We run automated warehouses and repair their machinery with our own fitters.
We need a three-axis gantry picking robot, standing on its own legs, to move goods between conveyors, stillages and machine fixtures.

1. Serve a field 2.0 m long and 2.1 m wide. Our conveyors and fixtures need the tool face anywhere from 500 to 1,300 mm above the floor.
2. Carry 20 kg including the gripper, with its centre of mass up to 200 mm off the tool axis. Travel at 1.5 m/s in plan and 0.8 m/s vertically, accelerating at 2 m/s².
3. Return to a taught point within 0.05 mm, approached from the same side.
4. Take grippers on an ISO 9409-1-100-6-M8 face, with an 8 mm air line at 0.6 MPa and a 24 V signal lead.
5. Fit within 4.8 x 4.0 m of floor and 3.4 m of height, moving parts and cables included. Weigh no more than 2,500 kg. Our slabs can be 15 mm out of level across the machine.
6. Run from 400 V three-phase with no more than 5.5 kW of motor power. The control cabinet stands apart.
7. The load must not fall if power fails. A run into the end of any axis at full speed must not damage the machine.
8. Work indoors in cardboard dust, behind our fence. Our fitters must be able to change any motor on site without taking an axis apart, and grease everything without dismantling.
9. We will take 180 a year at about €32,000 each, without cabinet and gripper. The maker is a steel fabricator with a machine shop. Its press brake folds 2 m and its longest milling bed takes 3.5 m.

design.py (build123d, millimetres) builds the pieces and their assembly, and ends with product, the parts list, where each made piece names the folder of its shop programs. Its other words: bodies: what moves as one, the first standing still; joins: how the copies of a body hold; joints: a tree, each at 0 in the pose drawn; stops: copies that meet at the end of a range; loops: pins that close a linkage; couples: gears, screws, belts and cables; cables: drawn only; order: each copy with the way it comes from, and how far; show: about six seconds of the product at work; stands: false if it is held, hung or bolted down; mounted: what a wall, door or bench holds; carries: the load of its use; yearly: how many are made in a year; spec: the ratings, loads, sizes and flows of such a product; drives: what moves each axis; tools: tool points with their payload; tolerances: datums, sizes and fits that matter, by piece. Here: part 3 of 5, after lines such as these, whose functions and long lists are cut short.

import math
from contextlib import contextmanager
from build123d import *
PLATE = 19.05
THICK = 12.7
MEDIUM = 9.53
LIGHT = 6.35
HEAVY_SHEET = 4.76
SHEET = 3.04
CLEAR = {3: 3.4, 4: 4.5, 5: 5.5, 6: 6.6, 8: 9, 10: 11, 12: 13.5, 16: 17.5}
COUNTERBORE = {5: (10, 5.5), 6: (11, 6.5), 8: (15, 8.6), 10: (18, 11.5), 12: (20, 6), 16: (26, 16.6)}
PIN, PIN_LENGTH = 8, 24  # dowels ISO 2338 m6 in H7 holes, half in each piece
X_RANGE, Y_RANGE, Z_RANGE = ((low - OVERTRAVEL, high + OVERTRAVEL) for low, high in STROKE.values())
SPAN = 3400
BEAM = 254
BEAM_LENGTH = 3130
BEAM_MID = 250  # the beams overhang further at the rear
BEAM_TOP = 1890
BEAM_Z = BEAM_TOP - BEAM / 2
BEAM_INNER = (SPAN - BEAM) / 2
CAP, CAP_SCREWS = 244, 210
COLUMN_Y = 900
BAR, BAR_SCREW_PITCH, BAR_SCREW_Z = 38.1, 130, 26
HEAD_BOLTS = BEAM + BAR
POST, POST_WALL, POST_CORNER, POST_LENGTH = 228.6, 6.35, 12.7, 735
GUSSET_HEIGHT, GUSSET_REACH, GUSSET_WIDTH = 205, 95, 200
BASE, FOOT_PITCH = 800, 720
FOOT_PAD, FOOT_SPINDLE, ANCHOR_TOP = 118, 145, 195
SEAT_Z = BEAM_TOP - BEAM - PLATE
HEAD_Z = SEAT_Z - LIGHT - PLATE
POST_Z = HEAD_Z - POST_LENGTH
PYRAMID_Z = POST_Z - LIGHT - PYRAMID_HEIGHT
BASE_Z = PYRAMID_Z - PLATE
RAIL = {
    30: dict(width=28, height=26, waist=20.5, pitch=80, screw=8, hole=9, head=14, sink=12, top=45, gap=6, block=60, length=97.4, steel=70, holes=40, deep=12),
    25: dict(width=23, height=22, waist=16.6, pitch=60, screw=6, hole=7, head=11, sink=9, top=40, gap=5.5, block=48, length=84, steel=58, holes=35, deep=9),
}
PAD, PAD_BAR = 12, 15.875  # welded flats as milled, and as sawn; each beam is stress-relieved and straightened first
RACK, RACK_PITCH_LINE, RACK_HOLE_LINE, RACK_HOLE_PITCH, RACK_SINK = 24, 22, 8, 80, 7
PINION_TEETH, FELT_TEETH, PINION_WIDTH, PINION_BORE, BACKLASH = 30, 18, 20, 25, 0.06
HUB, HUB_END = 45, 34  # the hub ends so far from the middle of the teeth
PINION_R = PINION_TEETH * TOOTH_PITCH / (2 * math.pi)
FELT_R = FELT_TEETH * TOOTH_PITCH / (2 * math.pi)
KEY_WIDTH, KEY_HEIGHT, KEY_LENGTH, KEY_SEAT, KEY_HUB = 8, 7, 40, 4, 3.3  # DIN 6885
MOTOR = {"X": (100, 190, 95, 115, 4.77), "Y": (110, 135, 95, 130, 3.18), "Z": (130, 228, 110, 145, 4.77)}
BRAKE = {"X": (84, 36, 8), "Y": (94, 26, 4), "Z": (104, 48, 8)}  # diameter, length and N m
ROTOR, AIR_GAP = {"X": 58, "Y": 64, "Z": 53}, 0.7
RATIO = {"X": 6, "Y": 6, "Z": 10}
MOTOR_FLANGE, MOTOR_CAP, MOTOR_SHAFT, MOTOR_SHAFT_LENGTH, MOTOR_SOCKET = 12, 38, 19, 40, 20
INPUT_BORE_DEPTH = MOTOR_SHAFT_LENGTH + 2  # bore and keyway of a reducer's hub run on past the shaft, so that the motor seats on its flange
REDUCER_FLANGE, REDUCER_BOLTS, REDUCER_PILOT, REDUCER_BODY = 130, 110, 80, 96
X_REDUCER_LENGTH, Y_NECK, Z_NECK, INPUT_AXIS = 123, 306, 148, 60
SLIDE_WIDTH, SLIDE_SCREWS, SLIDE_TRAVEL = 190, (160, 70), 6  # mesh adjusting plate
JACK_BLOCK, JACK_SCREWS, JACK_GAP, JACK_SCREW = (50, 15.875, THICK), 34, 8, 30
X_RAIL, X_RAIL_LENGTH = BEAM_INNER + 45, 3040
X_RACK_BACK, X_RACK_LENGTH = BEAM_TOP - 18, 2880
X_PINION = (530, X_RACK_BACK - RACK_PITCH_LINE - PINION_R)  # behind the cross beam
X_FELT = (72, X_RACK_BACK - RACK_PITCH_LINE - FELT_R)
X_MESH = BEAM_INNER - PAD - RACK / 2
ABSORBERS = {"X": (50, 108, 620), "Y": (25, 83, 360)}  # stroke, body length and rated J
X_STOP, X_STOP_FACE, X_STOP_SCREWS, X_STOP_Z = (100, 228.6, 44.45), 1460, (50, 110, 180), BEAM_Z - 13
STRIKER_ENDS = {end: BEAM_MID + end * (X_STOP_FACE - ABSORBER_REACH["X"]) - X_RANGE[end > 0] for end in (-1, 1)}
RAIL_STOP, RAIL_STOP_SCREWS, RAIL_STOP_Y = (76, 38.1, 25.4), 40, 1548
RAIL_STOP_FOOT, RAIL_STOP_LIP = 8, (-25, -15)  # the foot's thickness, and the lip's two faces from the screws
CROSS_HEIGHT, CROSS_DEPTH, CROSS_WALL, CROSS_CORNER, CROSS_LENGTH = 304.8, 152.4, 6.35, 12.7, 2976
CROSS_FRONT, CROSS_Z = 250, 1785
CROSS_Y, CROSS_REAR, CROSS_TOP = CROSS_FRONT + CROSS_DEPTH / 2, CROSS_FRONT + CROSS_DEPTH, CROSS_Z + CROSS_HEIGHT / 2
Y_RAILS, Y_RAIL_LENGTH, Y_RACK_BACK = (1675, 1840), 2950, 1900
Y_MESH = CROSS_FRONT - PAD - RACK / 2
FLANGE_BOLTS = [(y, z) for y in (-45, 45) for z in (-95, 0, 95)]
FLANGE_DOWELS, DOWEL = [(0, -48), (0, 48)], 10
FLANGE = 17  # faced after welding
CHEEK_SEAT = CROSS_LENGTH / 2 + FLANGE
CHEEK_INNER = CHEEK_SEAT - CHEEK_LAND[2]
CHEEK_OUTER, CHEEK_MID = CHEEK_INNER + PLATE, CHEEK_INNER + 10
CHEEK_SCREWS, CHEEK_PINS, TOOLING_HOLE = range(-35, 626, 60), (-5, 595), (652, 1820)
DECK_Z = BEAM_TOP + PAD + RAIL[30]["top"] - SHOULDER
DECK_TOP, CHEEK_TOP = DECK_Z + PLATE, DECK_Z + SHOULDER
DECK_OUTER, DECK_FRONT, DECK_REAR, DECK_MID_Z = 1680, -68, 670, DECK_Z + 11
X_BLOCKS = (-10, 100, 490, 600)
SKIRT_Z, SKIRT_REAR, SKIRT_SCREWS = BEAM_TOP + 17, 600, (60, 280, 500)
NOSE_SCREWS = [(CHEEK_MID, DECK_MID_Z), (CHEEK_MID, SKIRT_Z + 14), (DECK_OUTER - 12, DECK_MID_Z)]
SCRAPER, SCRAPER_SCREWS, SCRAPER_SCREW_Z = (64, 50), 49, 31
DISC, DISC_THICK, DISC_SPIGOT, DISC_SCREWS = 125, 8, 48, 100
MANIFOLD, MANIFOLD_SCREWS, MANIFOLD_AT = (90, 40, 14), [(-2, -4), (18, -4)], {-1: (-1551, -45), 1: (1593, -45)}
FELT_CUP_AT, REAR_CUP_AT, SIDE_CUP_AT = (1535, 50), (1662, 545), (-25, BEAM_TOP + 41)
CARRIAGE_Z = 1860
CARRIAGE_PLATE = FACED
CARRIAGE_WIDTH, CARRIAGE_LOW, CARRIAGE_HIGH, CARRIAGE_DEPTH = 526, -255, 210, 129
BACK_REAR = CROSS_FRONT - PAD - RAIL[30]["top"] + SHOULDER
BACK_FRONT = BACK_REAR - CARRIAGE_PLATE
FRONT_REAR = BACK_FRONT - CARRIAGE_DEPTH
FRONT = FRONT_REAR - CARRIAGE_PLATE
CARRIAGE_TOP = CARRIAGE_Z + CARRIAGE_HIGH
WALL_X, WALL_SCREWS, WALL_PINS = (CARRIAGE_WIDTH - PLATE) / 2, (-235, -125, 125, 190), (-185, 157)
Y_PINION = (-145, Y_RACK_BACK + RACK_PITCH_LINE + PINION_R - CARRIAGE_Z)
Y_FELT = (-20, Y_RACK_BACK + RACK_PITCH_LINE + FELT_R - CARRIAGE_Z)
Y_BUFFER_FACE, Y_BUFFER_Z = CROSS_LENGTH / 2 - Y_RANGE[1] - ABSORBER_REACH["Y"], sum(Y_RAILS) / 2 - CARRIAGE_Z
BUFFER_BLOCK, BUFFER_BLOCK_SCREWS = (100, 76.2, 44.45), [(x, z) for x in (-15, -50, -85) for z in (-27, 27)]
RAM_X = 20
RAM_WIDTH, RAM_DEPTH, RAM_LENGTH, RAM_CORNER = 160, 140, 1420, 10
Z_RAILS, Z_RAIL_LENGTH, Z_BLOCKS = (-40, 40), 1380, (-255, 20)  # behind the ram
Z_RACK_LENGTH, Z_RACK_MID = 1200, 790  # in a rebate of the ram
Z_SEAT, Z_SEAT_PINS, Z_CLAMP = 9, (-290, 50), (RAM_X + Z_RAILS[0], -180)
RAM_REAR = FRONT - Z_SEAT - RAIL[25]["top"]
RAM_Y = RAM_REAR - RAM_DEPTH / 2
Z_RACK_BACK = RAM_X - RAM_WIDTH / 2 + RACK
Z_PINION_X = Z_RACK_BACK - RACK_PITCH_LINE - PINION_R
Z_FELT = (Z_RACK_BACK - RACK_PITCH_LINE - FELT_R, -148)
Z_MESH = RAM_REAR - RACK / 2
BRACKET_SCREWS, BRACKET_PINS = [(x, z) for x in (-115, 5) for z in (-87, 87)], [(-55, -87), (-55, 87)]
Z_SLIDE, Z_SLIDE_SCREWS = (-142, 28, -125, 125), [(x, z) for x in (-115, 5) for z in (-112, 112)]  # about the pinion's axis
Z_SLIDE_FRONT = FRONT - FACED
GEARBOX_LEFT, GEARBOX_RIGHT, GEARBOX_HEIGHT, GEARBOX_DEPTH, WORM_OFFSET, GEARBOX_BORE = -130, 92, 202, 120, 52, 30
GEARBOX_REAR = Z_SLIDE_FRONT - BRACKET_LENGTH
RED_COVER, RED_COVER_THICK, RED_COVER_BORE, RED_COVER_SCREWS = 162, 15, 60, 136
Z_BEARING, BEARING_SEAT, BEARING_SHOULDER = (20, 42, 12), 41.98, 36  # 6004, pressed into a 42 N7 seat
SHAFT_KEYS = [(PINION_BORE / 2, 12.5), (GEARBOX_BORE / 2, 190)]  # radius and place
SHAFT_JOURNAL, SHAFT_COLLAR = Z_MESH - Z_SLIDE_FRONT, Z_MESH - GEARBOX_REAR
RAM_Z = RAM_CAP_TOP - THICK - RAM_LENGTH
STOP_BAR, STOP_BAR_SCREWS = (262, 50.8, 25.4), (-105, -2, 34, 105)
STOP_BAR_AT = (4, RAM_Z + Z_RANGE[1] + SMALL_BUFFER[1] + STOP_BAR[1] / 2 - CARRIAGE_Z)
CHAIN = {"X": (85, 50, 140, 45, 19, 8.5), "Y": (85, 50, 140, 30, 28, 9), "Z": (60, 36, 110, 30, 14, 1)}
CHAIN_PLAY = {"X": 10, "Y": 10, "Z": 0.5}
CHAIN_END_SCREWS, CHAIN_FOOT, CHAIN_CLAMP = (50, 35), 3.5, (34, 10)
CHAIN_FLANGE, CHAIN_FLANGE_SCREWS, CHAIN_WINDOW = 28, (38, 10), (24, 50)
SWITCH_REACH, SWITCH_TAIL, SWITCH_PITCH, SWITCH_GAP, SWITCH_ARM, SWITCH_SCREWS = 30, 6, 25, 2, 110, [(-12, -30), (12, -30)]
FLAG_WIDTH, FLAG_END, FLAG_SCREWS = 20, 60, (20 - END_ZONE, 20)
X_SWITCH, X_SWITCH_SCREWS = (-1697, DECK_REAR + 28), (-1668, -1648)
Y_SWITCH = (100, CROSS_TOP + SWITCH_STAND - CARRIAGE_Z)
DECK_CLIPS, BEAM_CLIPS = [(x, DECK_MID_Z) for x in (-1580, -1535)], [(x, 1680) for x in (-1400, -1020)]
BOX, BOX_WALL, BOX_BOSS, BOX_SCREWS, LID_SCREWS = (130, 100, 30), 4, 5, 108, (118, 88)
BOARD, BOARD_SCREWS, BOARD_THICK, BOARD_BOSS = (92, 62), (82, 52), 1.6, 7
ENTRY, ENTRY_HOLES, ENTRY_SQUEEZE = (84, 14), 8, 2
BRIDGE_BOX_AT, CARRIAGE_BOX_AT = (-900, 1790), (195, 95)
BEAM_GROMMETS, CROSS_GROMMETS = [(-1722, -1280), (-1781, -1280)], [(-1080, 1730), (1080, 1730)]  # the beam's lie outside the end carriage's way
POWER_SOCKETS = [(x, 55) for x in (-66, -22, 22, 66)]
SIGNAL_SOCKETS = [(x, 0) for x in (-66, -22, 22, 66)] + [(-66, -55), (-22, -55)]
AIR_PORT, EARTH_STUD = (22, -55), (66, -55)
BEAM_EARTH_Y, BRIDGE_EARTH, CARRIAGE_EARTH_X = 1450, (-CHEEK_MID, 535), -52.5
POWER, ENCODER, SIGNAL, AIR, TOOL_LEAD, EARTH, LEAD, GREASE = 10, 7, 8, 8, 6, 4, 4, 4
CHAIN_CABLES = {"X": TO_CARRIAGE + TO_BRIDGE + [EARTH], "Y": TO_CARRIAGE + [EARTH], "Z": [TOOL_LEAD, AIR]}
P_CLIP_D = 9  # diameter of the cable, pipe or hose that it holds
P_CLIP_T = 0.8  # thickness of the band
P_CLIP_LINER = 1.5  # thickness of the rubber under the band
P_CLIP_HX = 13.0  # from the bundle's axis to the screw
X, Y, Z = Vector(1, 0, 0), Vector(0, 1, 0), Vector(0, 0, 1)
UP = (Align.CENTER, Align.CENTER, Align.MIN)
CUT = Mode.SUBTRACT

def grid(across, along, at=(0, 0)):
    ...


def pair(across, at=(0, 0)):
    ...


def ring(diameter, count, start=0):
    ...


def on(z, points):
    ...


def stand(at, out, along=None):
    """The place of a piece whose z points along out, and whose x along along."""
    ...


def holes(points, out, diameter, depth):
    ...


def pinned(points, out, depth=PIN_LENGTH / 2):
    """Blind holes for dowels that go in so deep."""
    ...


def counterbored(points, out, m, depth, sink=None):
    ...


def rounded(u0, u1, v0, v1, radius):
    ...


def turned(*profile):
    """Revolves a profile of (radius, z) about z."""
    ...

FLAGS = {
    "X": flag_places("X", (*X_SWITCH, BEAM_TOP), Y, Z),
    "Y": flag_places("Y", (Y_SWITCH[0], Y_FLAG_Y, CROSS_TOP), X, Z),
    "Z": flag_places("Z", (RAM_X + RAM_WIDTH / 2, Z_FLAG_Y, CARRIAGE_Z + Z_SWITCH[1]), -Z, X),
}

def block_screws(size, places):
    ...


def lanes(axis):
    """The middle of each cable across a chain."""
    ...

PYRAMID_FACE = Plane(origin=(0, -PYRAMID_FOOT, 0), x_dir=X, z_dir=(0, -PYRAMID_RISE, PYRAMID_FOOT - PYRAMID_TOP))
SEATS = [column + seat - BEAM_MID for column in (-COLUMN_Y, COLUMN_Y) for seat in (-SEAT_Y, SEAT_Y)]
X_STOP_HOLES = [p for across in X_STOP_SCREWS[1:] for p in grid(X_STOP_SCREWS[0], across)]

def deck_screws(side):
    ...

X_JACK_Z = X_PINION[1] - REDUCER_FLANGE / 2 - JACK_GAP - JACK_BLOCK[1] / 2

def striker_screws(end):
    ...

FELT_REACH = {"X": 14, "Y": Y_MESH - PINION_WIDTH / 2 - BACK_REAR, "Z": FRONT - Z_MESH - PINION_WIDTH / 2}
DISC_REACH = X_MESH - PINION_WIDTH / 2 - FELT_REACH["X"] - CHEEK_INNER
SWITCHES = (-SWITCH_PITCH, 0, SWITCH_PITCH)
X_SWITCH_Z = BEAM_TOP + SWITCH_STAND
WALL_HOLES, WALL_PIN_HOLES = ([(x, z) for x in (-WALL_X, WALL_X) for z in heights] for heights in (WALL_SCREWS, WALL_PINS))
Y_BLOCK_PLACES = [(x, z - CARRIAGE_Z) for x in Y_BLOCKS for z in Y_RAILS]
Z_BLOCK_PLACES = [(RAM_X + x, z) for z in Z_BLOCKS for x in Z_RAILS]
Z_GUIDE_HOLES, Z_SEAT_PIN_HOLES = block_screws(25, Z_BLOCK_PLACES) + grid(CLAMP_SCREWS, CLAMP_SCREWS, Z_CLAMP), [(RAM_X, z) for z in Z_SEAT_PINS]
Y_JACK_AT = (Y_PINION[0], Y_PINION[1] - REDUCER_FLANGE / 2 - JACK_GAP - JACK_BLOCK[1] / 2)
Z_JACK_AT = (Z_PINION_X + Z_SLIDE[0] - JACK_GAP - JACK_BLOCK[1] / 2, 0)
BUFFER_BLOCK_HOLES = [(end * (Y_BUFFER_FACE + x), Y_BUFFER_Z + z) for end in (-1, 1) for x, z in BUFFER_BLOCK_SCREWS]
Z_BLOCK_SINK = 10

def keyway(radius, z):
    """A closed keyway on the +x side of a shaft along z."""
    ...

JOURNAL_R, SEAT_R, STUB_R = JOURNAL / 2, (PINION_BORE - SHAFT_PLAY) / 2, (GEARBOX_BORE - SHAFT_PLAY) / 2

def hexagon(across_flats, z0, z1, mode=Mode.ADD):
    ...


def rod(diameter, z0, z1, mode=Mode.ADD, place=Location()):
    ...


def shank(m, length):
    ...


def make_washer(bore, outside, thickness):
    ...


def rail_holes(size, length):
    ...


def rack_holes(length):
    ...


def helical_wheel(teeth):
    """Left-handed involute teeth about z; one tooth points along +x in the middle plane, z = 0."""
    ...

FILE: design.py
def keyed_bore(diameter, z0, z1):
    rod(diameter, z0, z1, CUT)
    with Locations((0, 0, z0)):
        Box(diameter / 2 + KEY_HUB, KEY_WIDTH, z1 - z0, align=(Align.MIN, Align.CENTER, Align.MIN), mode=CUT)


def make_pinion():
    with BuildPart() as pinion:
        add(helical_wheel(PINION_TEETH))
        rod(HUB, PINION_WIDTH / 2, HUB_END)
        keyed_bore(PINION_BORE, -PINION_WIDTH, HUB_END)
    return pinion.part


def make_felt_pinion():
    with BuildPart() as pinion:
        add(helical_wheel(FELT_TEETH))
        rod(12.1, -PINION_WIDTH, PINION_WIDTH, CUT)
    return pinion.part


FELT_PORT = (0, 8.5, FELT_REACH["X"] / 2)


def make_felt_axle(axis):
    """An axle that feeds the felt through its bore: on X from a port in its collar, on Y from the stud's end, on Z from a nipple. The collar stands on z = 0."""
    reach = FELT_REACH[axis]
    with BuildPart() as axle:
        turned(*shank(10, 14), (5, 0), (6, 0), (6, reach + PINION_WIDTH + 0.1), (9, reach + PINION_WIDTH + 0.1), (9, reach + PINION_WIDTH + 2), (0, reach + PINION_WIDTH + 2))
        hexagon(17, 0, reach - 0.1)
        if axis == "X":
            holes([FELT_PORT], Y, 6, 8)
        if axis == "Z":
            rod(6.4, reach + PINION_WIDTH + 2, reach + PINION_WIDTH + 10)
    return axle.part


def make_bearing_inner_ring():
    return make_washer(Z_BEARING[0], 27, Z_BEARING[2])


def make_bearing_outer_ring():
    return make_washer(27.1, Z_BEARING[1], Z_BEARING[2])


# Bought: servo motors. The flange's face lies on z = 0, the shaft points along -z, the sockets along +y

def motor_bolts(axis):
    return ring(MOTOR[axis][3], 4, 45)

def motor_sockets(axis):
    """The mouths of the power and the encoder socket."""
    frame, length = MOTOR[axis][:2]
    return stand((0, frame / 2 + MOTOR_SOCKET, length - 25), Y), stand((0, 0.39 * frame + MOTOR_SOCKET, length + MOTOR_CAP / 2), Y)


def winding_end(axis):
    return MOTOR[axis][1] - BRAKE[axis][1] - 30


def make_motor_case(axis):
    frame, length, pilot, circle, _ = MOTOR[axis]
    with BuildPart() as case:
        with BuildSketch():
            RectangleRounded(frame, frame, 8)
        extrude(amount=MOTOR_FLANGE)
        with BuildSketch():
            Rectangle(frame, frame)
            with Locations(*grid(frame, frame)):
                RectangleRounded(frame - circle / math.sqrt(2) + 15, frame - circle / math.sqrt(2) + 15, 7, mode=CUT)
        extrude(amount=length)
        turned((0, length), (0.39 * frame, length), (0.39 * frame, length + MOTOR_CAP, 5), (0, length + MOTOR_CAP))
        rod(pilot - 0.03, -3, 0)
        for thread, mouth in zip((23, 12), motor_sockets(axis)):
            rod(thread, -MOTOR_SOCKET - 3, 0, place=mouth)
        holes(on(MOTOR_FLANGE, motor_bolts(axis)), Z, CLEAR[8], MOTOR_FLANGE)
        rod(frame - 14, 18, length - 18, CUT)  # rooms for winding, bearings and encoder
        rod(47, 4, length - 4, CUT)
        rod(20.1, -3, length + 2, CUT)
        rod(0.78 * frame - 8, length + 2, length + MOTOR_CAP - 4, CUT)
    return case.part


def make_motor_stator(axis):
    r, bore, end = MOTOR[axis][0] / 2 - 7, ROTOR[axis] / 2 + AIR_GAP, winding_end(axis)
    with BuildPart() as stator:  # laminations, with the end windings beyond them
        turned((bore, 34), (bore + 2, 34), (bore + 2, 22, 3), (r - 3, 22, 3), (r - 3, 34), (r, 34), (r, end - 10), (r - 3, end - 10), (r - 3, end + 2, 3),
               (bore + 2, end + 2, 3), (bore + 2, end - 10), (bore, end - 10))
    return stator.part


def shaft_key(z0, z1, play=0, mode=Mode.ADD):
    with Locations((MOTOR_SHAFT / 2 - 1, 0, z0)):
        Box(7 + 2 * play, 6 + play, z1 - z0, align=UP, mode=mode)


def make_motor_rotor(axis):
    length, r, end = MOTOR[axis][1], ROTOR[axis] / 2, winding_end(axis)
    with BuildPart() as rotor:
        turned((0, -MOTOR_SHAFT_LENGTH), (MOTOR_SHAFT / 2, -MOTOR_SHAFT_LENGTH), (MOTOR_SHAFT / 2, -4), (9.98, -4), (9.98, 18.05), (13, 18.05), (13, 34), (r, 34),
               (r, end - 10), (13, end - 10), (13, length - 18.05), (9.98, length - 18.05), (9.98, length - 2), (5, length - 2), (5, length + 18), (0, length + 18))
        shaft_key(-MOTOR_SHAFT_LENGTH, -8)
    return rotor.part


def make_motor_bearing():
    return make_washer(20.02, 47, 14)  # 6204


def make_motor_encoder():
    with BuildPart() as encoder:
        rod(56, 0, 22)
        rod(10.2, 0, 18, CUT)
    return encoder.part


def make_motor_brake(axis):
    diameter, length, _ = BRAKE[axis]
    r, step = diameter / 2, length / 8
    with BuildPart() as brake:  # spring-applied: back plate, disc, armature and magnet
        turned((13.5, 0), (r - 2, 0), (r - 2, step), (r - 10, step), (r - 10, 2 * step), (r - 2, 2 * step), (r - 2, 3 * step), (r, 3 * step), (r, length),
               (25, length), (25, length - 1), (13.5, length - 1))  # relieved, so that the rear bearing floats
    return brake.part


# Bought: reducers. The mounting face lies on z = 0, and z is the output's axis

MOTOR_SEAT = {
    "X": Pos(0, 0, X_REDUCER_LENGTH),
    "Y": stand((0, Y_NECK, INPUT_AXIS), Y, X),
    "Z": stand((-WORM_OFFSET, Z_NECK, INPUT_AXIS), Y, X),
}
OUTPUT_REACH = {"X": X_MESH - CHEEK_SEAT + THICK, "Y": Y_MESH - BACK_FRONT + THICK}
INPUT_GEAR = {"X": (22, 26 - X_REDUCER_LENGTH, 45 - X_REDUCER_LENGTH), "Y": (27, 18 - Y_NECK, 38 - Y_NECK), "Z": (28, -Z_NECK - 35, 35 - Z_NECK)}
OUTPUT_END = PINION_WIDTH / 2 - 0.5


def motor_adapter(axis, width):
    """The rectangular flange for the motor, with the rooms of the input shaft."""
    frame, _, pilot, _, _ = MOTOR[axis]
    seat, (gear, start, end) = MOTOR_SEAT[axis], INPUT_GEAR[axis]
    extrude(Plane(seat) * rounded(-width / 2, width / 2, -frame / 2, frame / 2, 8), amount=-18)
    rod(pilot, -4, 0, CUT, seat)
    rod(44, -50.05, 0, CUT, seat)
    rod(20.06, end, -50, CUT, seat)
    rod(gear + 2, start - 1, end + 0.05, CUT, seat)
    holes([(seat * Pos(p)).position for p in motor_bolts(axis)], Plane(seat).z_dir, 8, 18)


def output_flange(axis):
    extrude(rounded(-REDUCER_FLANGE / 2, REDUCER_FLANGE / 2, -REDUCER_FLANGE / 2, REDUCER_FLANGE / 2, 8), amount=12)
    rod(REDUCER_PILOT - 0.03, -10, 0)
    rod(56, HUB_END + 2 - OUTPUT_REACH[axis], -10)
    holes(on(12, grid(REDUCER_BOLTS, REDUCER_BOLTS)), Z, CLEAR[8], 12)


def make_x_reducer():
    with BuildPart() as housing:  # in line, planetary
        output_flange("X")
        rod(REDUCER_BODY, 12, X_REDUCER_LENGTH - 18)
        motor_adapter("X", MOTOR["X"][0])
        rod(32.06, -OUTPUT_REACH["X"], 15, CUT)
        rod(74, 14.95, 45.05, CUT)
    return housing.part


def make_y_reducer():
    half = REDUCER_BODY / 2
    with BuildPart() as housing:  # a right-angle head under a planetary stage and a coupling bell
        output_flange("Y")
        extrude(rounded(-half, half, -half, half, 8), amount=INPUT_AXIS + half)
        rod(90, half - Y_NECK, -90, place=MOTOR_SEAT["Y"])
        rod(98, -90, -70, place=MOTOR_SEAT["Y"])
        rod(86, -70, -18, place=MOTOR_SEAT["Y"])
        motor_adapter("Y", MOTOR["Y"][0] + 8)
        rod(32.06, -OUTPUT_REACH["Y"], 15, CUT)
        rod(74, 14.95, 46.05, CUT)
    return housing.part


def make_z_reducer():
    half, depth = GEARBOX_HEIGHT / 2, GEARBOX_DEPTH
    with BuildPart() as housing:  # right-angle, with a hollow output shaft
        extrude(rounded(GEARBOX_LEFT, GEARBOX_RIGHT, -half, half, 8), amount=depth)
        with Locations(*[(GEARBOX_LEFT, z, depth) for z in range(-63, 64, 14)]):  # cooling ribs
            Box(92, 7, 24, mode=CUT)
            Box(20, 7, 2 * depth - 40, mode=CUT)
        rod(76, half - Z_NECK, -18, place=MOTOR_SEAT["Z"])
        motor_adapter("Z", MOTOR["Z"][0] + 20)
        rod(50.06, 0, depth, CUT)
        rod(77, 44.95, 75.05, CUT)
        counterbored(on(depth, BRACKET_SCREWS), Z, 8, depth)
        pinned(on(0, BRACKET_PINS), -Z)
        holes(on(depth, ring(RED_COVER_SCREWS, 6, 30)), Z, 6, 14)
        holes([(GEARBOX_RIGHT - 14, z, depth) for _, z in BRACKET_SCREWS[:2]], Z, 9, 14)
    return housing.part


def make_reducer_input(axis):
    """The clamping hub for the motor's shaft, with the first gear; drawn about the motor's seat."""
    gear, start, end = INPUT_GEAR[axis]
    with BuildPart() as shaft:
        turned((0, start), (gear / 2, start), (gear / 2, end), (10, end), (10, -50), (20, -50), (20, -4), (0, -4))
        rod(MOTOR_SHAFT, -INPUT_BORE_DEPTH, 0, CUT)
        shaft_key(-INPUT_BORE_DEPTH, 0, 0.05, CUT)
    return shaft.part


def make_reducer_output(axis):
    """The shaft with its planet carrier or crown wheel; drawn about the pinion's middle."""
    reach, top = OUTPUT_REACH[axis], 45 if axis == "X" else 46
    with BuildPart() as shaft:
        turned((0, -OUTPUT_END), (SEAT_R - 0.5, -OUTPUT_END), (SEAT_R, 0.5 - OUTPUT_END), (SEAT_R, HUB_END), (16, HUB_END), (16, reach + 15),
               (36, reach + 15), (36, reach + top), (12, reach + top), (12, reach + 25), (0, reach + 25))
        keyway(*SHAFT_KEYS[0])
        holes([(0, 0, -OUTPUT_END)], -Z, 10, 22)
    return shaft.part


def make_z_reducer_output():
    with BuildPart() as shaft:
        rod(50, 0, GEARBOX_DEPTH)
        rod(75, 45, 75)
        keyed_bore(GEARBOX_BORE, 0, GEARBOX_DEPTH)
    return shaft.part


# Bought: drag chains. A link's rear pin lies at the origin, it runs along +x and bends toward +z.

LINK_PLATE, LINK_PLAY, LINK_PIN, LINK_LUG, LUG_ARM = 5, 0.2, 12, 5, 12


def link_plates(axis, pin_x, far_x, outer):
    """Both side plates from a pin to far_x: the outer pair has the eyes, the inner pair the pins."""
    _, height, width = CHAIN[axis][:3]
    for side in (-1, 1):
        face = Plane(origin=(0, side * (width / 2 - (0 if outer else LINK_PLATE + LINK_PLAY)), 0), x_dir=X, z_dir=Y * side)
        with BuildSketch(face) as plate:
            with Locations((pin_x, 0)):
                Circle(height / 2)
            with Locations(((pin_x + far_x) / 2, 0)):
                Rectangle(abs(far_x - pin_x), height)
        extrude(plate.sketch, amount=-LINK_PLATE)
        if outer:
            rod(LINK_PIN + LINK_PLAY, -LINK_PLATE, 0, CUT, face.location * Pos(pin_x, 0, 0))
        else:
            rod(LINK_PIN, 0, LINK_PLATE, place=face.location * Pos(pin_x, 0, 0))
        if axis == "Z" and not outer:
            rod(LINK_LUG, 0, LINK_PLATE, place=face.location * Pos(pin_x + LUG_ARM, 0, 0))
            rod(LINK_PIN - 4, -LINK_PLATE, LINK_PLATE, CUT, face.location * Pos(pin_x, 0, 0))
    if axis == "Z" and outer:
        with BuildSketch(Plane.XZ) as slot:
            SlotArc(Edge.make_circle(LUG_ARM, start_angle=-CHAIN["Z"][3] - CHAIN_PLAY["Z"], end_angle=CHAIN_PLAY["Z"]), LINK_LUG + LINK_PLAY)
        extrude(slot.sketch, amount=width, both=True, mode=CUT)


def make_chain_link(axis):
    pitch, height, width = CHAIN[axis][:3]
    free, inset, cheek = height / 2 + 1, 0 if axis == "Z" else CHAIN_FOOT, 2 * LINK_PLATE + LINK_PLAY
    with BuildPart() as link:
        link_plates(axis, 0, pitch - free, True)
        link_plates(axis, pitch, free, False)
        with Locations(*[(pitch / 2, side * (width - cheek) / 2, 0) for side in (-1, 1)]):
            Box(pitch - 2 * free, cheek, height)
        with Locations(*[(pitch / 2, 0, side * (height / 2 - inset - 1.5)) for side in (-1, 1)]):  # crossbars
            Box(0.45 * pitch, width - 2 * cheek, 3)
        if axis != "Z":
            extrude(Plane.XZ * rounded(free + 3, pitch - free - 3, -7, 7, 6), amount=width, both=True, mode=CUT)
    return link.part


def make_chain_end(axis, outer):
    """A pivoting end bracket with a foot on its -z side and a split clamp for the cables. The outer one runs on along +x from its eyes, the inner one back along -x from its pins."""
    _, height, width = CHAIN[axis][:3]
    way, (along, across), (clamp, thick) = 1 if outer else -1, CHAIN_END_SCREWS, CHAIN_CLAMP
    wide, hand = width - (0 if outer else 2 * (LINK_PLATE + LINK_PLAY)), -1 if outer and axis == "Y" else 1
    with BuildPart() as end:
        link_plates(axis, 0, way * (along + 20), outer)
        with Locations((way * (along + 4), 0, -height / 2)):
            Box(32, wide, CHAIN_FOOT, align=UP)
        with Locations((way * clamp, 0, -height / 2)):
            Box(thick, wide, height / 2 + POWER, align=UP)
        for lane, d in zip(lanes(axis), CHAIN_CABLES[axis]):
            holes([(way * clamp + thick / 2, hand * lane, 0)], X, d, thick)
        holes([(way * along, y, -height / 2) for y in (-across, across)], -Z, CLEAR[5], CHAIN_FOOT)
    return end.part


def make_chain_flange(outer):
    """A locking end bracket of the Z chain, with a flange across it that is split and clamps the lead and the tube."""
    way, width, (across, along) = 1 if outer else -1, CHAIN["Z"][2], CHAIN_FLANGE_SCREWS
    with BuildPart() as end:
        link_plates("Z", 0, way * CHAIN_FLANGE, outer)
        with Locations((way * (CHAIN_FLANGE - CHAIN_FOOT / 2), 0, 0)):
            Box(CHAIN_FOOT, width, CHAIN["Z"][1])
        for lane, d in zip(lanes("Z"), CHAIN_CABLES["Z"]):
            holes([(way * CHAIN_FLANGE, lane, 0)], X * way, d, CHAIN_FOOT)
        holes([(way * CHAIN_FLANGE, y, z) for y, z in grid(2 * across, 2 * along)], X * way, CLEAR[5], CHAIN_FOOT)
    return end.part


# Layout: where each copy stands, the body that it moves with, and the order of assembly

PLACES, BODIES, FASTENERS = {}, {"frame": [], "bridge": [], "carriage": [], "ram": []}, {}
JOINS, STOPS, COUPLES, LOOPS, STEPS = [], [], [], [], [[]]
JOINTS = [
    {"name": "X", "type": "slide", "on": "frame", "moves": "bridge", "at": [X_RAIL, X_BLOCKS[1], DECK_Z - 30], "axis": [0, 1, 0], "range": list(X_RANGE)},
    {"name": "Y", "type": "slide", "on": "bridge", "moves": "carriage", "at": [0, BACK_REAR + 30, Y_RAILS[1]], "axis": [1, 0, 0], "range": list(Y_RANGE)},
    {"name": "Z", "type": "slide", "on": "carriage", "moves": "ram", "at": [RAM_X + Z_RAILS[1], RAM_REAR + 15, CARRIAGE_Z], "axis": [0, 0, 1], "range": list(Z_RANGE)},
]
# Every screw, stud and switch is set with medium thread locker.
SOCKET, BUTTON, FLUSH, GRUB = ("Screw", "ISO4762"), ("Button screw", "ISO7380"), ("Countersunk screw", "ISO10642"), ("Set screw", "ISO4026")
SIDES = {-1: "Left", 1: "Right"}


def numbers(vector):
    return [round(v, 5) + 0.0 for v in vector]


def at(frame, *point):
    return (frame * Pos(*point)).position


def copy_at(name, place, body):
    PLACES.setdefault(name, []).append(place)
    BODIES.setdefault(body, []).append(f"{name}-{len(PLACES[name])}")
    return BODIES[body][-1]


def step(copies, way, travel=100, **how):
    STEPS[-1].append({"put": copies, "from": numbers(way), "travel": travel, **how})


def put(name, place, body, way=None, travel=100, **how):
    """One copy that comes from this way, or else along its own z."""
    copy = copy_at(name, place, body)
    step([copy], way or Plane(place).z_dir, travel, **how)
    return copy


def put_all(name, frame, points, body, out=Z, travel=60):
    """Copies that stand on these points of a frame, and come along their own z."""
    places = [frame * stand(p, out) for p in points]
    copies = [copy_at(name, place, body) for place in places]
    step(copies, Plane(places[0]).z_dir, travel)
    return copies


def screws(kind, m, length, frame, points, body, out=Z):
    name = f"{kind[0]} M{m}x{length}"
    FASTENERS[name] = {"bought": f"{kind[1]} M{m}x{length}", "finish": "zinc steel" if kind is BUTTON else "blackened steel"}
    return put_all(name, frame, points, body, out, length + 20)


def weld(piece, *others):
    JOINS.extend([piece, other, "weld"] for other in others)
    return piece


def dowels(frame, points, body, into, out=Z):
    """Their lower ends stand on these points. An m6 pin in an H7 hole is a light drive fit, and is drawn to its nominal size"""
    JOINS.extend([pin, into, "press"] for pin in put_all("Small dowel", frame, points, body, out, PIN_LENGTH))


@contextmanager
def aside(name, way, travel=100, **how):
    """What is put meanwhile is built up as a group, which then comes in as one."""
    STEPS.append([])
    yield
    steps = STEPS.pop()
    STEPS[-1].append({"group": name, "steps": steps})
    step([f"@{name}"], way, travel, **how)


def front_view(y, x=0, z=0):
    """A frame for what is drawn as seen from the front, about the carriage's centre."""
    return stand((x, y, CARRIAGE_Z + z), -Y, X)


# Guides and drives

def fit_rail(name, size, length, frame, body):
    rail = RAIL[size]
    put(name, frame, body)
    screws(SOCKET, rail["screw"], 30 if size == 30 else 25, frame, on(rail["height"] - rail["sink"], rail_holes(size, length)), body)


def fit_rack(name, length, frame, body):
    rack = put(name, frame, body, Plane(frame).y_dir)
    screws(SOCKET, 6, 30 if body == "ram" else 35, frame, [p - Y * RACK_SINK for p in rack_holes(length)], body, Y)
    return rack, frame


def in_mesh(rack, axis, body, carrier, centre, radius):
    """The place of a pinion that rolls on a rack, with its hinge; its z is the rack's y."""
    frame = rack[1]
    along = (frame.inverse() * Pos(centre)).position.X
    place = frame * Pos(along, RACK / 2, RACK_PITCH_LINE + radius) * Rot(0, math.degrees(along / radius), 0) * stand((0, 0, 0), Y, -Z)
    JOINTS.append({"name": body, "type": "hinge", "on": carrier, "moves": body, "at": numbers(place.position), "axis": numbers(Plane(frame).y_dir)})
    travel = {"X": Y, "Y": X, "Z": -Z}[axis].dot(Plane(frame).x_dir)
    return place, {"follows": body, "drive": axis, "ratio": round(math.degrees(travel / radius), 5)}


def fit_felt(axis, label, rack, foot, carrier):
    """A felt pinion, on an axle that is screwed in at this foot."""
    body = f"{label} felt"
    place, couple = in_mesh(rack, axis, body, carrier, foot.position, FELT_R)
    axle, felt = copy_at(f"{axis} felt axle", foot, carrier), copy_at(f"{axis} felt pinion", place, body)
    step([axle, felt], Plane(foot).z_dir, 40)
    COUPLES.append({**couple, "between": [felt, rack[0]]})


def fit_reducer(axis, label, frame, output, carrier):
    """A reducer's housing, its input and its output, with the couple between them."""
    seat = frame * MOTOR_SEAT[axis]
    parts = [copy_at(f"{axis} reducer", frame, carrier), copy_at(f"{axis} reducer input", seat, f"{label} rotor"), copy_at(f"{axis} reducer output", output, f"{label} pinion")]
    step(parts, Plane(frame).z_dir, 140)
    JOINTS.append({"name": f"{label} rotor", "type": "hinge", "on": carrier, "moves": f"{label} rotor", "at": numbers(seat.position), "axis": numbers(Plane(seat).z_dir)})
    COUPLES.append({"follows": f"{label} rotor", "drive": f"{label} pinion", "ratio": RATIO[axis], "between": parts[1:], "unit": True})
    return seat


PLUGS, PLUG_ENDS = {"Power plug": (23, 55), "Encoder plug": (12, 35)}, {}


def fit_motor(axis, label, seat, carrier):
    length = MOTOR[axis][1]
    still = [("case", 0), ("stator", 0), ("bearing", 4), ("bearing", length - 18), ("encoder", length + 2), ("brake", length - 18 - BRAKE[axis][1])]
    parts = [copy_at(f"{axis} motor {part}", seat * Pos(0, 0, z), carrier) for part, z in still]
    step(parts + [copy_at(f"{axis} motor rotor", seat, f"{label} rotor")], Plane(seat).z_dir, 60)
    screws(SOCKET, 8, 25, seat, on(MOTOR_FLANGE, motor_bolts(axis)), carrier)
    for (plug, (_, reach)), mouth in zip(PLUGS.items(), motor_sockets(axis)):
        put(plug, seat * mouth, carrier, travel=20)
        PLUG_ENDS[label, plug] = at(seat * mouth, 0, 0, reach)


def fit_key(shaft, key, body):
    radius, z = key
    put("Pinion key", shaft * stand((radius - KEY_SEAT, 0, z), X, Z), body, travel=10)


def fit_jack_block(place, body):
    put("Jack block", place, body, travel=20)
    screws(SOCKET, 5, 25, place, on(THICK, pair(JACK_SCREWS)), body)


def fit_jack_screw(place, body):
    """It pushes a slide plate along +y, and a nut locks it."""
    screws(GRUB, 6, JACK_SCREW, place, [(0, JACK_BLOCK[1] / 2 + JACK_GAP - JACK_SCREW, THICK / 2)], body, -Y)
    put_all("Nut M6", place, [(0, -JACK_BLOCK[1] / 2, THICK / 2)], body, -Y, 50)


def fit_drive(axis, label, rack, plate, upright, jack, carrier, off_mesh):
    """Slide plate, reducer, pinion and motor go in clear of the rack; the jack screw then sets the mesh, and the plate's four screws hold it."""
    body, out, reducer = f"{label} pinion", Plane(plate).z_dir, plate * Pos(0, 0, THICK) * upright
    shaft, couple = in_mesh(rack, axis, body, carrier, plate.position, PINION_R)
    with aside(f"{label} drive", out, path=[numbers(off_mesh * SLIDE_TRAVEL), numbers(out * 150)]):
        put("Slide plate", plate, carrier)
        seat = fit_reducer(axis, label, reducer, shaft, carrier)
        screws(SOCKET, 8, 20, reducer, on(12, grid(REDUCER_BOLTS, REDUCER_BOLTS)), carrier)
        fit_key(shaft, SHAFT_KEYS[0], body)
        COUPLES.append({**couple, "between": [put("Pinion", shaft, body, -out, 60), rack[0]]})
        put_all("Large washer M10", shaft, [(0, 0, -PINION_WIDTH / 2)], body, -Z)
        screws(BUTTON, 10, 20, shaft, [(0, 0, -PINION_WIDTH / 2 - 2.5)], body, -Z)
        fit_motor(axis, label, seat, carrier)
    fit_jack_block(jack, carrier)
    fit_jack_screw(jack, carrier)
    put_all("Washer M8", plate, on(THICK, grid(*SLIDE_SCREWS)), carrier)
    screws(SOCKET, 8, 30, plate, on(THICK + 1.6, grid(*SLIDE_SCREWS)), carrier)


def fit_earth_screw(m, length, place, body):
    """Its washer holds a cable lug on a bare patch."""
    put(f"Washer M{m}", place, body, travel=20)
    screws(SOCKET, m, length, place, [(0, 0, 1.6)], body)


def fit_flags(axis, body):
    for place in FLAGS[axis]:
        put("Switch flag", place, body, travel=20)
        screws(FLUSH, 4, 12, place, [(x, 0, HEAVY_SHEET) for x in FLAG_SCREWS], body)


def fit_absorber(name, axis, place, body):
    parts = [copy_at(f"{name} {part}", place, body) for part in ("body", "plunger")]
    step(parts, Plane(place).z_dir, ABSORBERS[axis][1])
    return parts[1]


CLIP_AXES = []


def fit_clip(x, y, z):
    """On a face of the bridge that looks to the rear, with the leads under its screw."""
    place = stand((x, y, z - P_CLIP_HX), Y, Z)
    step([copy_at(f"Clip {part}", place, "bridge") for part in ("band", "liner")], Y, 20)
    screws(BUTTON, 5, 10, place, [(P_CLIP_HX, 0, 2 * P_CLIP_T + 0.2)], "bridge")
    CLIP_AXES.append(at(place, 0, 0, P_CLIP_D / 2 + P_CLIP_LINER + P_CLIP_T))


SWITCH_ENDS = {}


def fit_switches(axis, frame, points, body, out):
    put_all("Proximity switch", frame, points, body, out, SWITCH_REACH + 5)
    SWITCH_ENDS[axis] = [at(frame, Vector(p) + out * SWITCH_TAIL) for p in points]


def fit_switch_bracket(axis, place):
    put("Switch bracket", place, "carriage", travel=20)
    screws(BUTTON, 5, 12, place, on(HEAVY_SHEET, SWITCH_SCREWS), "carriage")
    fit_switches(axis, place, [(0, 0, SWITCH_ARM + z) for z in SWITCHES], "carriage", Y)


def fit_junction_box(place, body):
    put("Junction box", place, body, travel=40)
    screws(BUTTON, 5, 10, place, on(BOX_WALL, pair(BOX_SCREWS)), body)
    put("Terminal board", place * Pos(0, 0, BOX_WALL + BOX_BOSS), body, travel=40)
    screws(SOCKET, 3, 8, place, on(BOX_WALL + BOX_BOSS + BOARD_THICK, grid(*BOARD_SCREWS)), body)
    put(f"{body.capitalize()} cable entry", place * Pos(0, (BOX[1] - BOX_WALL) / 2, BOX[2] - ENTRY[1]), body, travel=20)
    put("Box lid", place * Pos(0, 0, BOX[2]), body, travel=20)
    screws(BUTTON, 4, 10, place, on(BOX[2] + SHEET, grid(*LID_SCREWS)), body)


# Frame

def build_column(name, frame):
    quarters = [frame * Pos(0, 0, PYRAMID_Z) * Rot(0, 0, 90 * k) for k in range(4)]
    corners, slope = grid(FOOT_PITCH, FOOT_PITCH), Vector(0, GUSSET_HEIGHT, -GUSSET_REACH)
    with aside(name, Z):
        base = put("Base plate", frame * Pos(0, 0, BASE_Z), "frame")
        ribs = [weld(put("Column rib", q * stand((0, HEAVY_SHEET / 2, 0), -Y, X), "frame", Z), base) for q in quarters]
        waist = weld(put("Waist plate", frame * Pos(0, 0, POST_Z - LIGHT), "frame"), *ribs)
        sides = [weld(put("Pyramid side", q * PYRAMID_FACE.location, "frame", -Plane(q).y_dir, 200), base, waist) for q in quarters]
        JOINS.extend([sides[k - 1], sides[k], "weld"] for k in range(4))
        post = weld(put("Post", frame * Pos(0, 0, POST_Z), "frame"), waist)
        top = weld(put("Top plate", frame * Pos(0, 0, HEAD_Z), "frame"), post)
        for turn in (0, 180):
            root = frame * Rot(0, 0, turn) * Pos(0, POST / 2, HEAD_Z)
            cheeks = [weld(put("Gusset cheek", root * stand((x, 0, 0), X, Y), "frame", Plane(root).y_dir, 160), post, top) for x in (-GUSSET_WIDTH / 2, GUSSET_WIDTH / 2 - LIGHT)]
            weld(put("Gusset face", root * stand((0, GUSSET_REACH / 2, -GUSSET_HEIGHT / 2), slope, X), "frame"), *cheeks)
        for corner in corners:
            with aside(f"foot {len(PLACES.get('Levelling foot', [])) + 1}", -Z, 120):
                put("Levelling foot", frame * Pos(corner), "frame")
                put("Thin nut M30", frame * Pos(*corner, BASE_Z - 15), "frame", travel=120)
        put_all("Flange nut M30", frame, on(PYRAMID_Z, corners), "frame", travel=90)
    put_all("Anchor stud", frame, on(0, corners), "frame", travel=160)
    put_all("Washer M20", frame, on(FOOT_SPINDLE, corners), "frame")
    put_all("Nut M20", frame, on(FOOT_SPINDLE + 3, corners), "frame")
    put("Shim plate", frame * Pos(0, 0, HEAD_Z + PLATE), "frame")


def beam_end(side, end, depth=0):
    return stand((side * SPAN / 2, BEAM_MID + end * (BEAM_LENGTH / 2 + depth), BEAM_Z), Y * end, X * -end)


X_RACKS = {}
PANEL = beam_end(-1, 1, MEDIUM)


def build_panel():
    with aside("panel", Y):
        put("Connector panel", PANEL, "frame")
        put_all("Power socket", PANEL, on(HEAVY_SHEET, POWER_SOCKETS), "frame")
        put_all("Signal socket", PANEL, on(HEAVY_SHEET, SIGNAL_SOCKETS), "frame")
        put_all("Air bulkhead", PANEL, on(HEAVY_SHEET, [AIR_PORT]), "frame")
        fit_earth_screw(6, 16, PANEL * Pos(*EARTH_STUD, HEAVY_SHEET), "frame")
        put_all("Washer M6", PANEL, on(0, [EARTH_STUD]), "frame", -Z)
        put_all("Nut M6", PANEL, on(-1.6, [EARTH_STUD]), "frame", -Z)


def build_side_beam(side):
    name, x, inward, along = f"{SIDES[side]} beam", side * SPAN / 2, X * -side, Y * -side
    with aside(name.lower(), Z):
        beam = put(name, Pos(x, BEAM_MID, BEAM_Z), "frame")
        for end in (-1, 1):
            weld(put("Beam end plate", beam_end(side, end), "frame"), beam)
        for y in SEATS:
            weld(put("Seat plate", Pos(x, BEAM_MID + y, SEAT_Z), "frame", -Z), beam)
        weld(put("X rail pad", stand((side * (X_RAIL - RAIL[30]["width"] / 2), BEAM_MID, BEAM_TOP), Z, -along), "frame"), beam)
        weld(put("X rack pad", stand((side * BEAM_INNER, BEAM_MID, X_RACK_BACK), inward, along), "frame"), beam)
    for y in SEATS:
        for wall in (-1, 1):
            bar = stand((x + wall * HEAD_BOLTS / 2, BEAM_MID + y, SEAT_Z + PLATE), Z, Y * wall)
            put("Clamp bar", bar, "frame", X * wall, 50)
            screws(SOCKET, 8, 40, bar, [(u, COUNTERBORE[8][1] - BAR / 2, BAR_SCREW_Z) for u, _ in pair(BAR_SCREW_PITCH)], "frame", -Y)
    bolts = [(x + u, BEAM_MID + y) for y in SEATS for u, _ in pair(HEAD_BOLTS)]
    screws(SOCKET, 16, 90, Pos(), on(SEAT_Z + PLATE + BAR - COUNTERBORE[16][1], bolts), "frame")
    put_all("Washer M16", Pos(), on(HEAD_Z, bolts), "frame", -Z, 50)
    put_all("Nut M16", Pos(), on(HEAD_Z - 3, bolts), "frame", -Z, 50)
    fit_rail("X rail", 30, X_RAIL_LENGTH, stand((side * X_RAIL, BEAM_MID, BEAM_TOP + PAD), Z, Y), "frame")
    X_RACKS[side] = fit_rack("X rack", X_RACK_LENGTH, stand((side * (BEAM_INNER - PAD), BEAM_MID, X_RACK_BACK), -Z, along), "frame")
    for k, y in enumerate(X_BLOCKS[::-1]):
        put("Guide block 30", stand((side * X_RAIL, y, BEAM_TOP + PAD), Z, Y * (-1) ** k), "bridge", -Y, y - BEAM_MID + BEAM_LENGTH / 2 + 100)
    for end in (-1, 1):
        cap = beam_end(side, end, MEDIUM)
        if side < 0 < end:
            build_panel()
        else:
            put("End cap", cap, "frame")
        screws(FLUSH, 5, 12, cap, on(HEAVY_SHEET, grid(CAP_SCREWS, CAP_SCREWS)), "frame")
    fit_earth_screw(8, 10, stand((x, BEAM_MID + BEAM_EARTH_Y, BEAM_Z - BEAM / 2), -Z), "frame")


def fit_x_stops(side, end):
    """The striker on the cheek, the shock absorber that it meets, and the stop behind the rail's end."""
    striker = put("Striker", stand((side * CHEEK_OUTER, STRIKER_ENDS[end], X_STOP_Z), X * side, Y * -end), "bridge", Y * end, 300)
    screws(SOCKET, 10, 25, Pos(), [(side * (CHEEK_INNER + COUNTERBORE[10][1]), y, z) for y, z in striker_screws(end)], "bridge", X * -side)
    stop = stand((side * BEAM_INNER, BEAM_MID + end * (X_STOP_FACE + X_STOP[0] / 2), X_STOP_Z), X * -side, Y * -end)
    with aside(f"X stop {len(STOPS) + 1}", X * -side):
        put("X stop", stop, "frame")
        plunger = fit_absorber("Long absorber", "X", stop * stand((X_STOP[0] / 2, 0, X_STOP[2] / 2), X), "frame")
    screws(SOCKET, 8, 45, stop, on(X_STOP[2] - COUNTERBORE[8][1], X_STOP_HOLES), "frame")
    STOPS.append({"joint": "X", "at": X_RANGE[end > 0], "between": [striker, plunger]})
    stop = Pos(side * X_RAIL, BEAM_MID + end * RAIL_STOP_Y, BEAM_TOP)
    put("Rail stop", stop, "frame")
    screws(BUTTON, 8, 16, stop, on(RAIL_STOP_FOOT, pair(RAIL_STOP_SCREWS)), "frame")


def build_frame():
    for side in SIDES:
        for end, row_name in ((-1, "front"), (1, "rear")):
            build_column(f"{SIDES[side].lower()} {row_name} column", Pos(side * SPAN / 2, end * COLUMN_Y, 0))
        build_side_beam(side)
    put_all("Beam grommet", Pos(), on(BEAM_TOP, BEAM_GROMMETS), "frame")
    fit_flags("X", "frame")


# Bridge

def side_view(side, inner, thickness, z):
    """A frame for a plate that is drawn as seen from the right, on either side of the bridge."""
    return stand((inner if side > 0 else -inner - thickness, 0, z), X, Y)


def build_end_carriage(side, flange):
    """Screwed and dowelled together from milled plates, so that no weld pulls the blocks' seat."""
    outward = X * side
    with aside(f"{SIDES[side].lower()} end carriage", outward):
        cheek = put(f"{SIDES[side]} cheek", stand((side * CHEEK_INNER, 0, BEAM_TOP), X, Y), "bridge")
        dowels(Pos(), [(side * CHEEK_MID, y, CHEEK_TOP - PIN_LENGTH / 2) for y in CHEEK_PINS], "bridge", cheek)
        put(f"{SIDES[side]} deck", Pos(side * X_RAIL, 0, DECK_Z), "bridge")
        screws(SOCKET, 8, 25, Pos(), [(side * CHEEK_MID, y, DECK_TOP - COUNTERBORE[8][1]) for y in CHEEK_SCREWS], "bridge")
        put("Skirt", side_view(side, DECK_OUTER, MEDIUM, SKIRT_Z), "bridge", outward)
        screws(BUTTON, 6, 20, Pos(), [(side * (DECK_OUTER + MEDIUM), y, DECK_MID_Z) for y in SKIRT_SCREWS], "bridge", outward)
        put("Nose plate", stand((side * X_RAIL, DECK_FRONT - THICK * (side < 0), SKIRT_Z), Y * -side, outward), "bridge", -Y)
        screws(SOCKET, 6, 25, Pos(), [(side * x, DECK_FRONT - THICK, z) for x, z in NOSE_SCREWS], "bridge", -Y)
        if side < 0:
            plate = Pos(X_SWITCH[0], DECK_REAR, X_SWITCH_Z)
            put("Switch plate", plate, "bridge", Y)
            screws(BUTTON, 5, 12, Pos(), [(x, DECK_REAR + HEAVY_SHEET, DECK_MID_Z) for x in X_SWITCH_SCREWS], "bridge", Y)
            fit_switches("X", plate, [(x, X_SWITCH[1] - DECK_REAR, 0) for x in SWITCHES], "bridge", Z)
            for x, z in DECK_CLIPS:
                fit_clip(x, DECK_REAR, z)
    for pin in put_all("Dowel", Pos(), [(side * (CHEEK_OUTER - 32), CROSS_Y + y, CROSS_Z + z) for y, z in FLANGE_DOWELS], "bridge", outward):
        JOINS.append([pin, flange, "press"])
    screws(SOCKET, 12, 30, Pos(), [(side * (CHEEK_OUTER - COUNTERBORE[12][1]), CROSS_Y + y, CROSS_Z + z) for y, z in FLANGE_BOLTS], "bridge", outward)

FELT_FEET = {side: stand((side * (CHEEK_INNER + DISC_REACH), *X_FELT), X * side, Z * side) for side in SIDES}
BRIDGE_BOX = stand((BRIDGE_BOX_AT[0], CROSS_REAR, BRIDGE_BOX_AT[1]), Y, X)


def build_bridge():
    with aside("bridge", Z, 400):  # hangs on four eye bolts, and is lowered straight onto its blocks
        with aside("cross beam", Z):
            beam = put("Cross beam", Pos(0, CROSS_Y, CROSS_Z), "bridge")
            flanges = {side: weld(put("Beam flange", Pos(0, CROSS_Y, 0) * side_view(side, CROSS_LENGTH / 2, FLANGE, CROSS_Z), "bridge", X * side), beam) for side in SIDES}
            for name, z in [("Y rail pad", z - RAIL[30]["width"] / 2) for z in Y_RAILS] + [("Y rack pad", Y_RACK_BACK)]:
                weld(put(name, stand((0, CROSS_FRONT, z), -Y, -X), "bridge"), beam)
        for z in Y_RAILS:
            fit_rail("Y rail", 30, Y_RAIL_LENGTH, stand((0, CROSS_FRONT - PAD, z), -Y, X), "bridge")
        rack = fit_rack("Y rack", Y_RAIL_LENGTH, stand((0, CROSS_FRONT - PAD, Y_RACK_BACK), Z, -X), "bridge")
        for x, z in Y_BLOCK_PLACES:
            outward = X * math.copysign(1, x)
            put("Guide block 30", stand((x, CROSS_FRONT - PAD, CARRIAGE_Z + z), -Y, outward), "carriage", outward, CROSS_LENGTH / 2)
        for side in SIDES:
            build_end_carriage(side, flanges[side])
    for side in SIDES:
        label, inward, along = f"X {SIDES[side].lower()}", X * -side, Y * -side
        screws(SOCKET, 8, 16, Pos(), on(DECK_TOP - COUNTERBORE[8][1], deck_screws(side)), "bridge")
        for end in (-1, 1):
            fit_x_stops(side, end)
        plate, jack = (stand((side * CHEEK_SEAT, X_PINION[0], z), inward, along) for z in (X_PINION[1], X_JACK_Z))
        fit_drive("X", label, X_RACKS[side], plate, Rot(0, 0, 90 * side), jack, "bridge", -Z)
        disc = stand((side * CHEEK_INNER, *X_FELT), inward, along)
        with aside(f"{label} felt carrier", inward):
            put("Felt carrier", disc, "bridge")
            fit_felt("X", label, X_RACKS[side], FELT_FEET[side], "bridge")
            put("Grease fitting", FELT_FEET[side] * stand(FELT_PORT, Y, X), "bridge", travel=20)
        screws(FLUSH, 6, 25, disc, on(DISC_THICK, ring(DISC_SCREWS, 4, 45)), "bridge")
        screws(GRUB, 10, 10, disc, [(0, 0, DISC_THICK)], "bridge")
        scraper = stand((side * X_RAIL, DECK_FRONT - THICK, SKIRT_Z), -Y, X)
        put("Rail scraper", scraper, "bridge")
        screws(SOCKET, 5, 25, scraper, on(THICK, pair(SCRAPER_SCREWS, (0, SCRAPER_SCREW_Z))), "bridge")
        manifold = Pos(*MANIFOLD_AT[side], DECK_TOP)
        put("Grease manifold" if side > 0 else "Single-inlet manifold", manifold, "bridge")
        screws(SOCKET, 5, 20, manifold, on(MANIFOLD[2] - COUNTERBORE[5][1], MANIFOLD_SCREWS), "bridge")
        put("Deck lubricator", Pos(side * FELT_CUP_AT[0], FELT_CUP_AT[1], DECK_TOP), "bridge")
        put("Side lubricator" if side > 0 else "Grease nipple", stand((side * (DECK_OUTER + MEDIUM), *SIDE_CUP_AT), X * side), "bridge", travel=20)
    put("Rear lubricator", Pos(*REAR_CUP_AT, DECK_TOP), "bridge")
    fit_earth_screw(6, 12, Pos(*BRIDGE_EARTH, DECK_TOP), "bridge")
    put_all("Cross beam grommet", Pos(), [(x, CROSS_REAR, z) for x, z in CROSS_GROMMETS], "bridge", Y)
    fit_junction_box(BRIDGE_BOX, "bridge")
    for x, z in BEAM_CLIPS:
        fit_clip(x, CROSS_REAR, z)
    fit_flags("Y", "bridge")
    return rack, flanges


# Carriage and ram

RAM = Pos(RAM_X, RAM_Y, RAM_Z)
CARRIAGE_BOX = Pos(*CARRIAGE_BOX_AT, CARRIAGE_TOP + LIGHT)
BACK, FACE, ROOF = front_view(BACK_REAR), front_view(FRONT_REAR), Pos(0, 0, CARRIAGE_TOP)
Z_RACK = "Z rack-1", stand((Z_RACK_BACK, RAM_REAR - RACK, RAM_Z + Z_RACK_MID), -X, Z)
CARRIAGE_EARTH = ROOF * Pos(CARRIAGE_EARTH_X, BACK_REAR - CARRIAGE_PLATE / 2, 0)
SUNK = CARRIAGE_PLATE - COUNTERBORE[8][1]


def build_carriage_back(rack, flanges):
    with aside("carriage back", -Y, path=[[0, 0, SLIDE_TRAVEL], [0, -200, 0]]):
        put("Back plate", BACK, "carriage")
        for end in (-1, 1):
            with aside(f"{SIDES[end].lower()} wall", -Y):
                place = stand((end * WALL_X + PLATE / 2, BACK_FRONT, CARRIAGE_Z), -X, -Y)
                wall = put("Side wall", place, "carriage")
                for x, out in ((0, -X), (CARRIAGE_DEPTH, X)):
                    dowels(place, [Vector(x, z, PLATE / 2) - out * (PIN_LENGTH / 2) for z in WALL_PINS], "carriage", wall, out)
        screws(SOCKET, 8, 25, BACK, on(COUNTERBORE[8][1], WALL_HOLES), "carriage", -Z)
        for end in (-1, 1):
            block = stand((end * Y_BUFFER_FACE, BACK_REAR, CARRIAGE_Z + Y_BUFFER_Z), Y, X * end)
            put("Buffer block", block, "carriage")
            plunger = fit_absorber("Absorber", "Y", block * stand((0, 0, BUFFER_BLOCK[2] / 2), X), "carriage")
            STOPS.append({"joint": "Y", "at": Y_RANGE[end > 0], "between": [plunger, flanges[end]]})
        screws(SOCKET, 8, 25, BACK, on(SUNK, BUFFER_BLOCK_HOLES), "carriage")
        fit_felt("Y", "Y", rack, BACK * stand((*Y_FELT, 0), -Z), "carriage")
        fit_switch_bracket("Y", stand((Y_SWITCH[0], BACK_REAR, CARRIAGE_Z + Y_SWITCH[1]), Y, -X))
    screws(SOCKET, 8, 16, BACK, on(SUNK, block_screws(30, Y_BLOCK_PLACES)), "carriage")
    fit_drive("Y", "Y", rack, front_view(BACK_FRONT, *Y_PINION), Rot(), front_view(BACK_FRONT, *Y_JACK_AT), "carriage", Z)


def build_ram():
    with aside("ram", -Y, path=[[SLIDE_TRAVEL, 0, 0], [0, -250, 0]]):
        put("Ram", RAM, "ram")
        for x in Z_RAILS:
            fit_rail("Z rail", 25, Z_RAIL_LENGTH, RAM * stand((x, RAM_DEPTH / 2, RAM_LENGTH / 2), Y, Z), "ram")
        fit_rack("Z rack", Z_RACK_LENGTH, Z_RACK[1], "ram")
        put("Rail clamp", stand((Z_CLAMP[0], RAM_REAR, CARRIAGE_Z + Z_CLAMP[1]), Y, -Z), "carriage", -Z, 400)
        for x, z in Z_BLOCK_PLACES:
            way = Z if z == Z_BLOCKS[1] else -Z
            put("Guide block 25", stand((x, RAM_REAR, CARRIAGE_Z + z), Y, way), "carriage", way, 1050)
        fit_flags("Z", "ram")
    screws(SOCKET, 6, 25, FACE, on(Z_BLOCK_SINK, Z_GUIDE_HOLES), "carriage", -Z)


def build_z_drive():
    """Bearing, shaft, bracket and reducer are dowelled in line on their slide plate. This goes on from the front, clear of the rack; the jack screw sets the mesh, and four screws hold it."""
    pinion, couple = in_mesh(Z_RACK, "Z", "Z pinion", "carriage", (Z_PINION_X, Z_MESH, CARRIAGE_Z), PINION_R)
    shaft, slide, bracket, gearbox = pinion * Rot(180, 0, 0), *(front_view(y, Z_PINION_X) for y in (FRONT, Z_SLIDE_FRONT, GEARBOX_REAR))
    jack = front_view(FRONT, *Z_JACK_AT) * Rot(0, 0, -90)
    fit_jack_block(jack, "carriage")
    with aside("Z drive", -Y, path=[[-SLIDE_TRAVEL, 0, 0], [0, -250, 0]]):
        plate = put("Z slide plate", slide, "carriage")
        seat = bracket * Pos(0, 0, -Z_BEARING[2])
        rings = [copy_at("Bearing outer ring", seat, "carriage"), copy_at("Bearing inner ring", seat, "Z pinion")]
        step(rings, -Y, 20)
        JOINS.append([rings[0], plate, "press"])
        with aside("pinion shaft", -Y, 30):
            JOINS.append([rings[1], put("Pinion shaft", shaft, "Z pinion"), "press"])
            for key in SHAFT_KEYS:
                fit_key(shaft, key, "Z pinion")
            COUPLES.append({**couple, "between": [put("Pinion", shaft, "Z pinion", Y, 100), Z_RACK[0]]})
            put("Shaft sleeve", shaft * stand((0, 0, -PINION_WIDTH / 2), -Z), "Z pinion", travel=70)
        put_all("Large washer M8", seat, [(0, 0, 0)], "Z pinion", -Z)
        screws(BUTTON, 8, 16, seat, [(0, 0, -2)], "Z pinion", -Z)
        with aside("drive bracket", -Y, 320):
            channel = put("Drive bracket", bracket, "carriage")
            dowels(bracket, on(PIN_LENGTH / 2, BRACKET_PINS), "carriage", channel, -Z)
        screws(SOCKET, 8, 25, slide, on(COUNTERBORE[8][1], BRACKET_SCREWS), "carriage", -Z)
        with aside("Z reducer", -Y, 140):
            motor = fit_reducer("Z", "Z", gearbox, shaft * Pos(0, 0, SHAFT_COLLAR), "carriage")
            dowels(gearbox, on(PIN_LENGTH / 2, BRACKET_PINS), "carriage", "Z reducer-1", -Z)
        screws(SOCKET, 8, 130, gearbox, on(GEARBOX_DEPTH - COUNTERBORE[8][1], BRACKET_SCREWS), "carriage")
        put("Shaft washer", gearbox * Pos(0, 0, GEARBOX_DEPTH), "Z pinion")
        screws(SOCKET, 12, 25, gearbox, [(0, 0, GEARBOX_DEPTH + 4)], "Z pinion")
        put("Reducer cover", gearbox * Pos(0, 0, GEARBOX_DEPTH), "carriage")
        screws(SOCKET, 6, 20, gearbox, on(GEARBOX_DEPTH + RED_COVER_THICK - COUNTERBORE[6][1], ring(RED_COVER_SCREWS, 6, 30)), "carriage")
    fit_jack_screw(jack, "carriage")
    put_all("Washer M8", bracket, on(0, Z_SLIDE_SCREWS), "carriage")
    screws(SOCKET, 8, 35, bracket, on(1.6, Z_SLIDE_SCREWS), "carriage")
    fit_motor("Z", "Z", motor, "carriage")


def build_carriage_front():
    """The front plate takes the ram and the Z drive on the bench. With the rail clamp shut, the unit is hung by two eye bolts onto the side walls' dowels."""
    with aside("carriage front", -Y, 200):
        plate = put("Front plate", FACE, "carriage")
        fit_felt("Z", "Z", Z_RACK, front_view(FRONT, *Z_FELT), "carriage")
        bar = front_view(FRONT, *STOP_BAR_AT)
        put("Stop bar", bar, "carriage")
        screws(SOCKET, 8, 30, bar, [(x, 0, STOP_BAR[2] - COUNTERBORE[8][1]) for x in STOP_BAR_SCREWS], "carriage")
        upper = put("Small buffer", bar * stand((RAM_X - STOP_BAR_AT[0], -STOP_BAR[1] / 2, STOP_BAR[2] / 2), -Y), "carriage", travel=20)
        dowels(front_view(FRONT), on(Z_SEAT - PIN_LENGTH, Z_SEAT_PIN_HOLES), "carriage", plate)
        put("Block seat", front_view(FRONT), "carriage")
        build_ram()
        build_z_drive()
    screws(SOCKET, 8, 25, FACE, on(SUNK, WALL_HOLES), "carriage")
    STOPS.append({"joint": "Z", "at": Z_RANGE[0], "between": ["Ram buffer-1", "Drive bracket-1"]})
    STOPS.append({"joint": "Z", "at": Z_RANGE[1], "between": ["Collar-1", upper]})
